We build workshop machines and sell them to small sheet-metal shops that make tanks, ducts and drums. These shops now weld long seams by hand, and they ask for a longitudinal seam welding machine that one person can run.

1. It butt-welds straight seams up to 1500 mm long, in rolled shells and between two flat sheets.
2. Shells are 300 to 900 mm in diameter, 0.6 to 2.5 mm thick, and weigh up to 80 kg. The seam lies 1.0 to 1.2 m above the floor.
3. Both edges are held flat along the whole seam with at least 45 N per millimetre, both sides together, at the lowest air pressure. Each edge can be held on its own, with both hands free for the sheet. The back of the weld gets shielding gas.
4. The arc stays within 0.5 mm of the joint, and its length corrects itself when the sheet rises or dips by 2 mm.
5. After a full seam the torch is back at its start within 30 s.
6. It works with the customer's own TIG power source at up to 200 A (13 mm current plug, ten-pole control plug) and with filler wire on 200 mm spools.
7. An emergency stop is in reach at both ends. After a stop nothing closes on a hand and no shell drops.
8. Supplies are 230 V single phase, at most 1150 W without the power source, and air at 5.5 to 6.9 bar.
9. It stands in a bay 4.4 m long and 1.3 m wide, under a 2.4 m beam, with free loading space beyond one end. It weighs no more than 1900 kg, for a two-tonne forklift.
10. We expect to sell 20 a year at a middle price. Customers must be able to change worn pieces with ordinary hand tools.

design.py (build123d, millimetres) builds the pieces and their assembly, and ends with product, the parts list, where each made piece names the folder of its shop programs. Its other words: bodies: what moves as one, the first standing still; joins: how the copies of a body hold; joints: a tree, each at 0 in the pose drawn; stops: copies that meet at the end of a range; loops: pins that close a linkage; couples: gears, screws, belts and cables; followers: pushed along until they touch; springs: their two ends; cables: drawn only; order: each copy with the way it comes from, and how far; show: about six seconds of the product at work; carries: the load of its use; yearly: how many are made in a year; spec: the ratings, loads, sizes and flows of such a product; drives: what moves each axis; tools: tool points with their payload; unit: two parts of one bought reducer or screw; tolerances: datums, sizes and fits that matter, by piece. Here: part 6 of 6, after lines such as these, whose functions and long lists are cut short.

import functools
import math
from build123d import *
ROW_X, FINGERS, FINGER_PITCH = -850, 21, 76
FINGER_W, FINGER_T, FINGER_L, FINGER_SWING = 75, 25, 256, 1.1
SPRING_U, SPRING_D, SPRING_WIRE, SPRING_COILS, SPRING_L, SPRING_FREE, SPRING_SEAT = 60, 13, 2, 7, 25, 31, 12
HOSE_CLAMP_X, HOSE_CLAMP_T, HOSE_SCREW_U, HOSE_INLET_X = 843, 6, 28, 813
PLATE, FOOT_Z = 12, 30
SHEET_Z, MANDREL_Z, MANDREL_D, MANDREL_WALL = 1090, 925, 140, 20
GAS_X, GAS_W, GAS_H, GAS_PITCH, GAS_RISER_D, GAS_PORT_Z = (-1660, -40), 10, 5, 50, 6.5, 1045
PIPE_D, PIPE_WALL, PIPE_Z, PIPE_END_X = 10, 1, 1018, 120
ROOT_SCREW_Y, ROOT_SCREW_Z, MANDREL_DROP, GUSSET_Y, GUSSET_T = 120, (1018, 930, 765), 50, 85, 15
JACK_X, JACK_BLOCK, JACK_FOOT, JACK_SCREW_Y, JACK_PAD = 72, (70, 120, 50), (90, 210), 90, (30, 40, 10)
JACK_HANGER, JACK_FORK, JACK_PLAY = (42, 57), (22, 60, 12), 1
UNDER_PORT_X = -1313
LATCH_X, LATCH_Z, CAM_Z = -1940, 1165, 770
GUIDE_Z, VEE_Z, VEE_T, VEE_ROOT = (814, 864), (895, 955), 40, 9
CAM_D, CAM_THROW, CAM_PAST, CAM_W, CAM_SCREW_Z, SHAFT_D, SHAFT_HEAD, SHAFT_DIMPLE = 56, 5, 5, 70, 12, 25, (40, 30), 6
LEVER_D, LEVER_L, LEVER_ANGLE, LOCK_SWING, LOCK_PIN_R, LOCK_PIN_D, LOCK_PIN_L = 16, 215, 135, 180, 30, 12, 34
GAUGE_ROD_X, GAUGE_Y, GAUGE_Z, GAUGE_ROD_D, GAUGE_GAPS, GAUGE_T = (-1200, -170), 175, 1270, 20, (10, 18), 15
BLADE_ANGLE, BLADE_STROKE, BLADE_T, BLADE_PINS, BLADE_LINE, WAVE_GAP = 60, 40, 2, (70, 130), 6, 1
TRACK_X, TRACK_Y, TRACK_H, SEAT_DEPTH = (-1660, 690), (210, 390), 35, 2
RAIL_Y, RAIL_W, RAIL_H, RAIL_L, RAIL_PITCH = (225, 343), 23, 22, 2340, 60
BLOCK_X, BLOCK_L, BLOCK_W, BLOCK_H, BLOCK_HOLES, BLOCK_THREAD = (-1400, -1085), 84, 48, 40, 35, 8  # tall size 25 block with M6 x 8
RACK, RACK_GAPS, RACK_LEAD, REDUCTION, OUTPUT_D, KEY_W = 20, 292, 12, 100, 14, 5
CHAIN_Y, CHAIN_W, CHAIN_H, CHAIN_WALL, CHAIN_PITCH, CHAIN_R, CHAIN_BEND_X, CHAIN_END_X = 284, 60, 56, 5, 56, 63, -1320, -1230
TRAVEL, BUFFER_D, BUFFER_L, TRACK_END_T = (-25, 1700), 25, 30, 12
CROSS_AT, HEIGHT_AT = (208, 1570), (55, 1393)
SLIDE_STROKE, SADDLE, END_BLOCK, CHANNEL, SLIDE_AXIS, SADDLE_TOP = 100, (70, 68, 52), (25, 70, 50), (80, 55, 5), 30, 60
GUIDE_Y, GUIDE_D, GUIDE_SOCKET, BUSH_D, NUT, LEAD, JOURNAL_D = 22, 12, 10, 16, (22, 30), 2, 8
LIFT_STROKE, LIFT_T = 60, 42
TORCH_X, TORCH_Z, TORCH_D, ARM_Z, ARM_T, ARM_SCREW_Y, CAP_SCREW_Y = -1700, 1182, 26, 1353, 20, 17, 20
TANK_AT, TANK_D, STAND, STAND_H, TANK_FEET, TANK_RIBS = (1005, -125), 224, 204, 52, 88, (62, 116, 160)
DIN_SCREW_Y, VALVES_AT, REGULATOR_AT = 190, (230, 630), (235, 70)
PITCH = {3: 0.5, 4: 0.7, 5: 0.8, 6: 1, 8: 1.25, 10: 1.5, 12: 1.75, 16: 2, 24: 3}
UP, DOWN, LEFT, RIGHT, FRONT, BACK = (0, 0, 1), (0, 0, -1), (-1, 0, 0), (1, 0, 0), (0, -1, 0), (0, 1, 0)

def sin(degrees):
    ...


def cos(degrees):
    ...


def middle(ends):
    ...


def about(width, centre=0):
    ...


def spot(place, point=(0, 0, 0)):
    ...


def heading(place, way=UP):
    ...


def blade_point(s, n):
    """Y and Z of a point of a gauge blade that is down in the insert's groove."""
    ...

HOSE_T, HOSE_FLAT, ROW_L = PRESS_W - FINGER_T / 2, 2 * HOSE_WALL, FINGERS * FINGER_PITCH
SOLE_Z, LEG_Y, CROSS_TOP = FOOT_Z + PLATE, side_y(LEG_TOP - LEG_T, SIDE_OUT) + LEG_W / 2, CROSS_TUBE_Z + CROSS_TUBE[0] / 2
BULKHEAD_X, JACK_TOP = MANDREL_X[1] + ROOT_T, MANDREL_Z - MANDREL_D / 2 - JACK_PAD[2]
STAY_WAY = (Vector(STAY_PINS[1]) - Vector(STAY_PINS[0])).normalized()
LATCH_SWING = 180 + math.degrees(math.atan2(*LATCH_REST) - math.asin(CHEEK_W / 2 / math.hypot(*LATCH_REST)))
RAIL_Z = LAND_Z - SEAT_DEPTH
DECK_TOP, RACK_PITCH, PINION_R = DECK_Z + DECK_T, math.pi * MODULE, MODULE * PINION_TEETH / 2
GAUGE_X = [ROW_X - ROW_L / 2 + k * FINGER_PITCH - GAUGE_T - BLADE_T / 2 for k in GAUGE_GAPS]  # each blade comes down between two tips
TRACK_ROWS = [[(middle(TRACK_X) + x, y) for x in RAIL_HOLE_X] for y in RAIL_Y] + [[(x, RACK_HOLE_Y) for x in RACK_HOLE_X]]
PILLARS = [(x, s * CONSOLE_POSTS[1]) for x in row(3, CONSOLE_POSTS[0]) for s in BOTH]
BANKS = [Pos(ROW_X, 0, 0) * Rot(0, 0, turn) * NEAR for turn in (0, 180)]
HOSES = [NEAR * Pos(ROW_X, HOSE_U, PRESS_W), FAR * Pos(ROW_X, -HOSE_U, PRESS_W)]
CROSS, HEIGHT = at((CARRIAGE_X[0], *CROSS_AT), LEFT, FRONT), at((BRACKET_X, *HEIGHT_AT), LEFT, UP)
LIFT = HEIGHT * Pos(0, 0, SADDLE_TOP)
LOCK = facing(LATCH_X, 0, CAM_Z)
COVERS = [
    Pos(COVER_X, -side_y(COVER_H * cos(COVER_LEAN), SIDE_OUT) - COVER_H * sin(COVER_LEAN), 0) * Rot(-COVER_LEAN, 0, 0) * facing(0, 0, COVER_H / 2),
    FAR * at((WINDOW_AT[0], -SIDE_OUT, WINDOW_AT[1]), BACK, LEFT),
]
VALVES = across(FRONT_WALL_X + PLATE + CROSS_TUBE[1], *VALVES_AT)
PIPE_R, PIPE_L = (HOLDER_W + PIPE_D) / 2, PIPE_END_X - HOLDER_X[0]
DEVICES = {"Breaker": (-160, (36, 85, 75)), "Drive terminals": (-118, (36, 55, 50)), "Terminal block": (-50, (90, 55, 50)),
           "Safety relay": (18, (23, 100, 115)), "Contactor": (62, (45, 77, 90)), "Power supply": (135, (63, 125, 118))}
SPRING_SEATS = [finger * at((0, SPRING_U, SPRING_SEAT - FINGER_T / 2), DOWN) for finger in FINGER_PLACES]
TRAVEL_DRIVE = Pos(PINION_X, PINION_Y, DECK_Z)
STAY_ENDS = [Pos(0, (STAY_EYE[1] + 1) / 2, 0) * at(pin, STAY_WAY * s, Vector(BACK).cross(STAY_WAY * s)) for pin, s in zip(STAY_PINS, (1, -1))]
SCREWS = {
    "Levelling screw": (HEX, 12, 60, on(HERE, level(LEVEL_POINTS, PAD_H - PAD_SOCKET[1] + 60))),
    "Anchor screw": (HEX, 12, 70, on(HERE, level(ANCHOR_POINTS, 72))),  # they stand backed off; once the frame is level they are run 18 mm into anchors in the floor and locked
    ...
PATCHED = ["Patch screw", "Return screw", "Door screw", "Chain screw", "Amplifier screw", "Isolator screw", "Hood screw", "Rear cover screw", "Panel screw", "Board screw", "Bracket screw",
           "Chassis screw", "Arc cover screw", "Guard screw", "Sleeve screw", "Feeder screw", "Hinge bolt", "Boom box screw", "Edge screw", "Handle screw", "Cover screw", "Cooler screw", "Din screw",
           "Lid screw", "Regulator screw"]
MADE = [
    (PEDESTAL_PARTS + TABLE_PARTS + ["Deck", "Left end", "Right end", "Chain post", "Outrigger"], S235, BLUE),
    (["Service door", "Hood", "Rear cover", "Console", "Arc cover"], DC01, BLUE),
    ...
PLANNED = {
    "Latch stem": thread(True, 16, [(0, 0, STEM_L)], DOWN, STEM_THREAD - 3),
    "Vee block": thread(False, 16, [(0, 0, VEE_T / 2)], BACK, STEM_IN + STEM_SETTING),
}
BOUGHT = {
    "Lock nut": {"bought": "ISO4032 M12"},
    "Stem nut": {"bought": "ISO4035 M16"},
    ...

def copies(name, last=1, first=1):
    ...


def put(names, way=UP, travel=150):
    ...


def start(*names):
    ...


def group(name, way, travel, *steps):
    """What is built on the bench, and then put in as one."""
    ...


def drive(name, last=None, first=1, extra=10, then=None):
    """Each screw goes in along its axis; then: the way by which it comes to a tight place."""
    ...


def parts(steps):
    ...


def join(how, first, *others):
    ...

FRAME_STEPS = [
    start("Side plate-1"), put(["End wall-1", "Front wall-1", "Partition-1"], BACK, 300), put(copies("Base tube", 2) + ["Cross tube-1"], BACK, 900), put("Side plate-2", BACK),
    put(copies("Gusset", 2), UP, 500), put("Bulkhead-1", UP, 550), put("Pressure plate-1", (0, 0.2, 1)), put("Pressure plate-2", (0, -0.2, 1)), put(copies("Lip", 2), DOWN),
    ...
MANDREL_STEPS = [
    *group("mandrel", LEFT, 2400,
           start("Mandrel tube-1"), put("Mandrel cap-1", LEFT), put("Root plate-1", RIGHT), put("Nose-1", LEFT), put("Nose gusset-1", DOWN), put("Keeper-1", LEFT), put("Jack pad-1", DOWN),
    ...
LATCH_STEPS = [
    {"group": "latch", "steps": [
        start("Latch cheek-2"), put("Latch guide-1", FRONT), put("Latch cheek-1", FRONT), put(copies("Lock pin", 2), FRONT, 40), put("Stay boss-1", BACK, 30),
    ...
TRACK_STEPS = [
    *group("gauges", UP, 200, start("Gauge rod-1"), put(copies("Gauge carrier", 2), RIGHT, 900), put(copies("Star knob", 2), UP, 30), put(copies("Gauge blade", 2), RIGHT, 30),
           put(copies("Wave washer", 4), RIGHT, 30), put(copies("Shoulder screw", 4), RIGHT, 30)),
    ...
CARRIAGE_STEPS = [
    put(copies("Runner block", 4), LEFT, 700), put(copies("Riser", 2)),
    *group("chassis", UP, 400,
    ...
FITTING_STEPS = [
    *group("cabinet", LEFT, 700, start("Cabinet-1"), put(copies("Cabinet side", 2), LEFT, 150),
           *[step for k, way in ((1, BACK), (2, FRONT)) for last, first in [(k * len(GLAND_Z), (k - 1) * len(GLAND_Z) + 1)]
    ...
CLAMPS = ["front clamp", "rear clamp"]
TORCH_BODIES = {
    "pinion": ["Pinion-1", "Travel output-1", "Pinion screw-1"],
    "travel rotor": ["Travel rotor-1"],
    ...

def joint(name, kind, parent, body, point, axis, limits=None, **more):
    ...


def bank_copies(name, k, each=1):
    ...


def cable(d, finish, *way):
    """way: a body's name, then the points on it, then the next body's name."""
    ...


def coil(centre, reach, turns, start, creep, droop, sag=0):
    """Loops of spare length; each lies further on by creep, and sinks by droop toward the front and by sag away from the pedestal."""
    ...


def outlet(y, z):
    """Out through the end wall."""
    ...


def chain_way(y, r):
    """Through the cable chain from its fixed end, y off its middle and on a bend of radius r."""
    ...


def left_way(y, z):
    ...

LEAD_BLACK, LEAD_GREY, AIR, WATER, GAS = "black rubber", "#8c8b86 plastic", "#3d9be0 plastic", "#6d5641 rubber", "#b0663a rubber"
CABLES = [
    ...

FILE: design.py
    *[cable(8, AIR, spot(VALVES, (y, -15, 52)), (215, VALVES_AT[0] + y, 640), (200, 190, 780), *route, (70, s * 125, 1040), (-15, s * 120, 1060), spot(hose, (HOSE_INLET_X, 0, -HOSE_T - 45)), spot(hose, (HOSE_INLET_X, 0, -HOSE_T - 18)))
      for y, s, hose, route in ((-30, -1, HOSES[0], [(165, 60, 815), (160, -110, 860)]), (0, 1, HOSES[1], [(150, 160, 960)]))],
    *[cable(6, AIR, spot(VALVES, (30, z, 52)), (260, 258, 630 + z), (540, 180, 800), *outlet(y, 22), (790, 170, 1130), (815, 250, 1245), (770, 272, 1358), *chain_way(y - 8, 69),
            (-1165, 284, 1502), (-1128, 310, 1550), (-1165, 335, 1606), (-1290, 355, 1610), *left_way(y, 11), (-1620, 300, 1600), "height saddle", (-1690, 130, HEIGHT_AT[1] + port + 50), spot(LIFT, (port, 0, LIFT_T + 40)), spot(LIFT, (port, 0, LIFT_T + 14)))
      for y, z, port in ((-4, -15, 12), (4, 0, 68))],
    # backing gas and cooling water
    cable(10, GAS, "mandrel", (UNDER_PORT_X, 0, 833), (-1290, -3, 790), (-1150, -20, 750), (-816, -40, 721), (-513, -70, 783), (-260, -105, 880), "frame", (0, -135, 905), (90, -195, 865), (177, -200, 747), (255, -200, 650), (354, -195, 698),
          (540, -20, 860), *outlet(-14, -18), (770, 20, 1000), (780, -160, 900), (790, -280, 830)),
    cable(8, GAS, "mandrel", (GAS_X[1], -47, GAS_PORT_Z), (-30, -80, 1045), "frame", (60, -85, 1070), (300, -55, 1090), (560, 20, 1085), *outlet(-16, 18), (790, 10, 1080), (850, -100, 1050), (800, -240, 900), (770, -290, 830)),
    cable(10, LEAD_BLACK, "mandrel", (PIPE_END_X + 34, PIPE_R, PIPE_Z), (185, PIPE_R, 1023), "frame", (260, 35, 1070), (560, 50, 1060), *outlet(-24, -6), (800, 70, 990), (950, 80, 905), (1160, 60, 900)),
    cable(10, LEAD_GREY, "mandrel", (PIPE_END_X + 34, -PIPE_R, PIPE_Z), (185, -PIPE_R, 1023), "frame", (260, -25, 1072), (560, 35, 1072), *outlet(-24, 6), (800, 20, 1090), (900, -200, 1060), (995, -262, 1042), (1100, -268, 1119),
          (1100, -240, 1215), (1030, -160, 1235), (*TANK_AT, 1186)),
    cable(16, WATER, (1089, -225, 985), (1125, -262, 985), (1230, -285, 975), (1360, -285, 945), (1425, -215, 926), (1400, -100, 915), (1287, -57, 910)),
    cable(16, WATER, (1217, -57, 910), (1160, -72, 910), (1138, -130, 925), (1165, -195, 968), (1250, -240, 1015), (1350, -185, 975), (1425, -90, 935), (1410, 0, 905), (1340, 30, 900)),
    cable(7, LEAD_GREY, (1150, -110, 1093), (1135, -90, 1135), *coil((1255, -35, 1160), (110, 85), 3, 120, (3, -4, -6), 32)),
]

HALF_STROKE, JACK_TURN = about(SLIDE_STROKE), -360 * (MANDREL_DROP + JACK_PLAY) / PITCH[24]
OPEN_LATCH = {"lock": LOCK_SWING, "latch": 90}
product = {
    "name": "Longitudinal seam welder LS 1500",
    "yearly": 20,
    "pieces": {
        **{name: {"folder": name.lower().replace(" ", "_"), "material": material, "finish": finish, **({"threads": PLANNED[name]} if name in PLANNED else {})} for names, material, finish in MADE for name in names},
        **BOUGHT,
        **{name: {"bought": f"{standard} M{d}x{length}" + " with nylon patch" * (name in PATCHED)} for name, (standard, d, length, _) in SCREWS.items()},
    },
    "bodies": {
        "frame": ["Side plate-1"],
        "mandrel": parts(MANDREL_STEPS),
        "jack": ["Jack screw-1"],
        "front cover": ["Access cover-1", "Handle-1", *copies("Handle screw", 2)],
        "latch": [*copies("Latch cheek", 2), "Latch guide-1", *copies("Lock pin", 2), "Lock switch-1", "Small switch nut-1", "Stay boss-1", "Stay screw-2"],
        "stay rod": ["Stay rod-1"],
        "stay tube": ["Stay tube-1"],
        "lock": ["Lock cam-1", "Lock shaft-1", "Lock lever-1", "Cam screw-1", "Lever screw-1"],
        "vee": ["Vee block-1", "Latch stem-1", "Stem nut-1"],
        **{f"gauge {k}": [f"Gauge blade-{k}"] for k in (1, 2)},
        "carriage": [name for name in parts(CARRIAGE_STEPS) if not any(name in names for names in TORCH_BODIES.values())],
        **TORCH_BODIES,
        **{name: [*bank_copies("Finger", k), *bank_copies("Tip", k), *bank_copies("Tip screw", k, 2), f"Hose belly-{k}"] for k, name in enumerate(CLAMPS, 1)},
    },
    "joins": [
        # MAG welds; the track's threads, the latch's bores and the insert's seat are cut after welding
        *[pair for k in (1, 2) for pair in (
            *join("weld", f"Side plate-{k}", "End wall-1", "Front wall-1", "Partition-1", *copies("Base tube", 2), "Cross tube-1", f"Pressure plate-{k}", f"Leg sole-{k}", f"Leg cap-{k}", "Head plate-1"),
            *join("weld", f"Pressure plate-{k}", "End wall-1", "Front wall-1", f"Gusset-{k}", f"Lip-{k}", f"Slope plate-{k}", "Head plate-1", *copies("Rib", 5 * k, 5 * k - 4)),
            *join("weld", ("Front tube-1", "Rear tube-1")[k - 1], f"Side plate-{k}", f"Slope plate-{k}", "Head plate-1", "Tail plate-1"),
            *join("weld", f"Slope plate-{k}", "Head plate-1", "Tail plate-1", "Pedal tray-1"),
            *join("weld", f"Gusset-{k}", "Bulkhead-1", "End wall-1"),
            *join("weld", f"Leg web-{k}", f"Leg sole-{k}", f"Leg cap-{k}"),
            *join("weld", f"Shelf strap-{k}", "End wall-1", f"Shelf arm-{k}"))],
        *join("weld", "Head plate-1", "Latch lug-1", "Latch stop-1", "Stay lug-1"),
        *join("weld", "Slope plate-2", *copies("Gauge post", 2)),
        *join("weld", "Front tube-1", *copies("Edge block", 4)),
        *join("weld", "Mandrel tube-1", "Mandrel cap-1", "Root plate-1", "Insert holder-1", "Jack pad-1", "Mandrel shield-1"),
        *join("weld", "Jack hanger-1", "Jack pad-1", "Jack fork-1"),
        *join("press", "Root plate-1", *copies("Root dowel", 2)),
        *join("weld", "Nose-1", "Mandrel cap-1", "Nose gusset-1", "Keeper-1", "Insert holder-1"),
        *join("weld", "Nose gusset-1", "Mandrel cap-1"),
        *join("solder", "Water pipe-1", "Insert holder-1"),
        *join("weld", "Latch guide-1", *copies("Latch cheek", 2)),
        *join("weld", "Latch cheek-1", *copies("Lock pin", 2)),
        *join("weld", "Latch cheek-2", "Stay boss-1"),
        *join("crimp", "Water pipe-1", *copies("Pipe union", 2)),
        *join("weld", "Deck-1", "Left end-1", "Right end-1", "Chain post-1", "Feeder post-1"),
        *join("weld", "Outrigger-1", "Right end-1", "Boom base-1"),
        *join("weld", "Hood-1", "Hose guide-1"),
        *join("weld", "Feeder beam-1", "Feeder sleeve-1", "Spool arm-1", "Feeder plate-1"),
        *join("weld", "Spool arm-1", "Spool strut-1"),
        *join("weld", "Boom post-1", "Boom foot-1", *copies("Boom lug", 2)),
        *[pair for end in ("Hinge bar-1", "Knuckle-1") for pair in join("weld", end, "Boom arm-1", "Boom tie-1")],
        *join("weld", "Hanger block-1", "Hanger rod-1"),
        *join("weld", "Cooler tray-1", "Tank stand-1", *copies("Tray boss", 4)),
        *join("weld", "Jib-1", "Jib eye-1"),
        *join("weld", "Jack block-1", "Jack foot-1"),
        *join("weld", "Cabinet-1", *copies("Cabinet side", 2)),
        *join("glue", "Cabinet lid-1", "Lid gasket-1"),
        *join("glue", "Track-1", "Track rule-1"),
        *join("crimp", "Cooler tray-1", *copies("Rivet nut", 2)),
        *join("press", "Hood-1", *copies("Hood nut", len(PILLARS))),
        *join("press", "Arc chassis-1", *copies("Arc nut", 4)),
        *join("press", "Cooler tray-1", *copies("Cooler nut", 4)),
        *join("press", "Tank stand-1", *copies("Cooler nut", 8, 5)),
        *[[f"Bearing outer-{k}", f"End block-{k}", "press"] for k in range(1, 5)],
        *[[f"Bearing inner-{k}", f"Lead screw-{(k + 1) // 2}", "press"] for k in range(1, 5)],
        *[pair for k in (1, 2) for pair in join("press", f"Saddle-{k}", f"Lead nut-{k}", *copies("Guide bush", 2 * k, 2 * k - 1), *copies("Guide bush", 2 * k + 4, 2 * k + 3))],
        *join("clamp", "Coupling-1", "Lead screw-2", "Height rotor-1"),
        *join("clamp", "Torch-1", "Torch arm-1", "Torch cap-1"),
        *join("press", "Console-1", *copies("Standoff", 6)),
        *join("press", "Arc chassis-1", *copies("Standoff", 12, 7)),
        *join("glue", "Console panel-1", "Display-1", "Console keypad-1"),
        *join("glue", "Arc chassis-1", "Display-2", "Arc keypad-1"),
        *join("snap", "Din rail-1", *[f"{name}-1" for name in DEVICES]),
        *join("rests", "Pedal tray-1", *copies("Pedal", 3)),
    ],
    "joints": [
        joint("travel", "slide", "frame", "carriage", (middle(BLOCK_X), CHAIN_Y, RAIL_Z + RAIL_H), RIGHT, TRAVEL),
        joint("pinion", "hinge", "carriage", "pinion", spot(TRAVEL_DRIVE), UP),
        joint("travel rotor", "hinge", "carriage", "travel rotor", spot(TRAVEL_DRIVE, (0, 0, 130)), UP),
        joint("cross screw", "hinge", "carriage", "cross screw", spot(CROSS, (0, 0, SLIDE_AXIS)), BACK),
        joint("cross", "slide", "carriage", "cross saddle", spot(CROSS, (0, 0, SLIDE_AXIS)), BACK, HALF_STROKE, holds_by=["Lead nut-1", "Lead screw-1"]),
        joint("height screw", "hinge", "cross saddle", "height screw", spot(HEIGHT, (0, 0, SLIDE_AXIS)), UP),
        joint("height", "slide", "cross saddle", "height saddle", spot(HEIGHT, (0, 0, SLIDE_AXIS)), UP, HALF_STROKE),
        joint("lift", "slide", "height saddle", "torch", spot(LIFT, (0, 0, LIFT_T / 2)), UP, (-LIFT_STROKE, 0)),
        # The gas spring bears the latch's 26 N m to within 3 N m, presses it shut with 4 N m and lets it lean open 17 degrees past upright on the head plate.
        joint("latch", "hinge", "frame", "latch", (LATCH_X, 0, LATCH_Z), BACK, (0, round(LATCH_SWING, 1)), after={"lock": LOCK_SWING}, holds_by="hand"),
        joint("lock", "hinge", "latch", "lock", spot(LOCK), BACK, (0, LOCK_SWING), holds_by="hand"),
        joint("stay", "hinge", "frame", "stay rod", spot(STAY_ENDS[0]), BACK),
        joint("stay stroke", "slide", "stay rod", "stay tube", spot(STAY_ENDS[0], (0, 0, 100)), STAY_WAY),
        joint("vee", "slide", "latch", "vee", (LATCH_X, 0, middle(GUIDE_Z)), UP, (-2 * CAM_THROW, 0.1)),
        # The root screws are slackened for the jack, which pushes and pulls with about 4 kN, and tightened again; they are drawn tight
        # Its first 10 mm suit the sheet's thickness, and the stem's thread follows them; the rest, with the latch open, frees insert and tips for changing.
        joint("jack", "screw", "frame", "jack", (JACK_X, 0, CROSS_TOP + PLATE + JACK_BLOCK[2]), UP, (JACK_TURN, 0), pitch=PITCH[24], after=OPEN_LATCH),
        joint("mandrel", "slide", "frame", "mandrel", (BULKHEAD_X, 0, MANDREL_Z), UP, (-MANDREL_DROP, 0), after=OPEN_LATCH),
        *[joint(f"gauge {k}", "slide", "frame", f"gauge {k}", (x + GAUGE_T, *blade_point(middle(BLADE_PINS), BLADE_LINE)), (0, -cos(BLADE_ANGLE), -sin(BLADE_ANGLE)), (0, BLADE_STROKE),
                holds_by=[f"Wave washer-{2 * k}", f"Gauge blade-{k}"]) for k, x in enumerate(GAUGE_X, 1)],
        joint("front cover", "slide", "frame", "front cover", spot(COVERS[0]), heading(COVERS[0]), (0, 200), loose=True),
        # Each finger rocks by itself; a bank's 21 are taken as one body
        # Tip spacing, gauge carriers, feeder swivel and the boom's two hinges are set and then screwed tight; they are drawn so and have no joints
        *[joint(name, "hinge", "frame", name, spot(place), heading(place, LEFT), (0, FINGER_SWING)) for name, place in zip(CLAMPS, BANKS)],
    ],
    "loops": [{"between": ["stay tube", "latch"], "at": spot(STAY_ENDS[1]), "axis": list(BACK)}],
    "stops": [
        {"joint": "travel", "at": TRAVEL[0], "between": ["Left end-1", "Buffer-1"]},
        {"joint": "travel", "at": TRAVEL[1], "between": ["Riser-1", "Buffer-3"]},
        {"joint": "cross", "at": HALF_STROKE[0], "between": ["Saddle-1", "End block-1"]},
        {"joint": "cross", "at": HALF_STROKE[1], "between": ["Saddle-1", "End block-2"]},
        {"joint": "height", "at": HALF_STROKE[0], "between": ["Saddle-2", "End block-4"]},
        {"joint": "height", "at": HALF_STROKE[1], "between": ["Saddle-2", "End block-3"]},
        {"joint": "latch", "at": 0, "between": ["Latch cheek-2", "Latch stop-1"]},
        {"joint": "latch", "at": round(LATCH_SWING, 1), "between": ["Latch cheek-1", "Head plate-1"]},
        {"joint": "lock", "at": 0, "between": ["Lock lever-1", "Lock pin-1"]},
        {"joint": "lock", "at": LOCK_SWING, "between": ["Lock lever-1", "Lock pin-2"]},
        {"joint": "jack", "at": JACK_TURN, "between": ["Jack screw-1", "Jack fork-1"]},
        {"joint": "mandrel", "at": -MANDREL_DROP, "between": ["Jack fork-1", "Jack block-1"]},
        *[{"joint": name, "at": 0, "between": [f"Finger-{k * FINGERS}", f"Lip-{k}"]} for k, name in enumerate(CLAMPS, 1)],
    ],
    "couples": [
        {"follows": "pinion", "drive": "travel", "ratio": -math.degrees(1 / PINION_R), "between": ["Pinion-1", "Rack-1"]},
        {"follows": "travel rotor", "drive": "pinion", "ratio": REDUCTION, "between": ["Travel rotor-1", "Travel output-1"], "unit": True},
        {"follows": "cross screw", "drive": "cross", "ratio": -360 / LEAD, "between": ["Lead screw-1", "Lead nut-1"], "unit": True},
        {"follows": "height screw", "drive": "height", "ratio": -360 / LEAD, "between": ["Lead screw-2", "Lead nut-2"], "unit": True},
    ],
    "followers": [
        {"joint": "vee", "between": ["Latch stem-1", "Lock cam-1"], "toward": -1},
        {"joint": "mandrel", "between": ["Jack pad-1", "Jack screw-1"], "toward": -1},
    ],
    "springs": [{"copy": f"Finger spring-{k}", "from": [CLAMPS[k > FINGERS], spot(seat)], "to": ["frame", spot(seat, (0, 0, SPRING_L))]} for k, seat in enumerate(SPRING_SEATS, 1)],
    "drives": [
        {"joint": "travel", "by": ["Travel motor-1", "Travel rotor-1"], "rated": 600, "peak": 1100, "speed": 63},
        {"joint": "height", "by": ["Height motor-1", "Height rotor-1"], "rated": 300, "peak": 600, "speed": 25},
        # lifting, on the rod's side of the piston, at 5.5 bar (6.9 at most)
        {"joint": "lift", "by": ["Lift cylinder-1", "Lift rods-1"], "rated": 225, "peak": 280, "speed": 60},
        # 78 x 1596 mm of hose at 5.5 bar (6.9 at most), 158 mm from the heels: both rows of tips together press with 51 (63) N for each millimetre of seam
        *[{"joint": name, "by": [f"Clamp hose-{k}", f"Hose belly-{k}"], "rated": 10800, "peak": 13500, "speed": 1.1} for k, name in enumerate(CLAMPS, 1)],
    ],
    "tools": [{"on": "Torch-1", "at": [TORCH_X, 0, TORCH_Z], "payload_kg": 5}],
    "carries": [{"on": ["Backing insert-1"], "newtons": 900}],  # the shell's weight, also with the latch open; the clamps' force stays within the frame, and stands under "loads"
    # Hoses and the wire's liner are listed with the cables, and a multi-core cable as one
    "cables": CABLES,
    "order": [
        *FRAME_STEPS, *MANDREL_STEPS, *group("jack", LEFT, 200, start("Jack foot-1"), put("Jack block-1"), *drive("Jack screw")), *drive("Jack bolt"),
        put("Latch switch-1", LEFT, 100), put("Switch nut-1", LEFT, 60), *LATCH_STEPS, put("Latch pin-1", FRONT), *drive("Pin screw"),
        put("Head gland-1", LEFT, 30), put(["Stay rod-1", "Stay tube-1"], BACK, 60), put(copies("Stay screw", 2), BACK, 40), *TRACK_STEPS, *CARRIAGE_STEPS, *FITTING_STEPS,
    ],
    "show": [
        {"move": {"lock": LOCK_SWING}, "seconds": 0.4},
        {"move": {"latch": 100}, "seconds": 0.6},
        {"move": {"jack": -1800}, "seconds": 0.4},
        {"move": {"jack": 0}, "seconds": 0.4},
        {"move": {"latch": 0}, "seconds": 0.6},
        {"move": {"lock": 0, "gauge 1": BLADE_STROKE, "gauge 2": BLADE_STROKE}, "seconds": 0.4},
        {"move": {"front clamp": FINGER_SWING}, "seconds": 0.3},
        {"move": {"gauge 1": 0, "gauge 2": 0, "cross": 20, "height": 30, "rear clamp": FINGER_SWING}, "seconds": 0.4},
        {"move": {"travel": 50, "cross": 0}, "seconds": 0.4},
        {"move": {"lift": -LIFT_STROKE, "height": -28}, "seconds": 0.5},
        {"move": {"travel": 1630}, "seconds": 3, "steady": True},
        {"move": {"lift": 0, "height": 0, "front clamp": 0, "rear clamp": 0}, "seconds": 0.4},
        {"move": {"travel": 0}, "seconds": 1.2},
    ],
    # The threads for rails and rack are cut on the mill, from the same zero as their seats, and each row is gauged at its ends. The latch's cheeks are reamed in line after welding.
    "tolerances": {"Track": {"general": "ISO 2768-mK", "features": [{"at": [x, y, TRACK_H - SEAT_DEPTH - 5], "d": 6, "position": 0.3} for threads in TRACK_ROWS for x, y in (threads[0], threads[-1])]},
                   "together": [["Latch cheek", "Latch cheek"]]},
    "spec": {"grams": 1620000, "volts": 230, "watts": 1150,
             "loads": [{"joint": "lock", "newtons": 300}, {"in": "Water pipe-1", "bar": 3}, {"in": "Lift cylinder-1", "bar": 5.5},
                       # Both banks shut at 5.5 bar; the locked latch takes 35 kN of it, and jack and root the rest
                       {"on": "Backing insert-1", "newtons": 81000, "way": list(DOWN), "at": [ROW_X, 0, SHEET_Z]}, {"on": "Vee block-1", "newtons": 35000, "way": list(DOWN)}],
             "flows": [{"of": "water", "bar": 3, "in": [PIPE_END_X + 28, -PIPE_R, PIPE_Z], "out": [PIPE_END_X + 28, PIPE_R, PIPE_Z], "bore": 6}]},
}
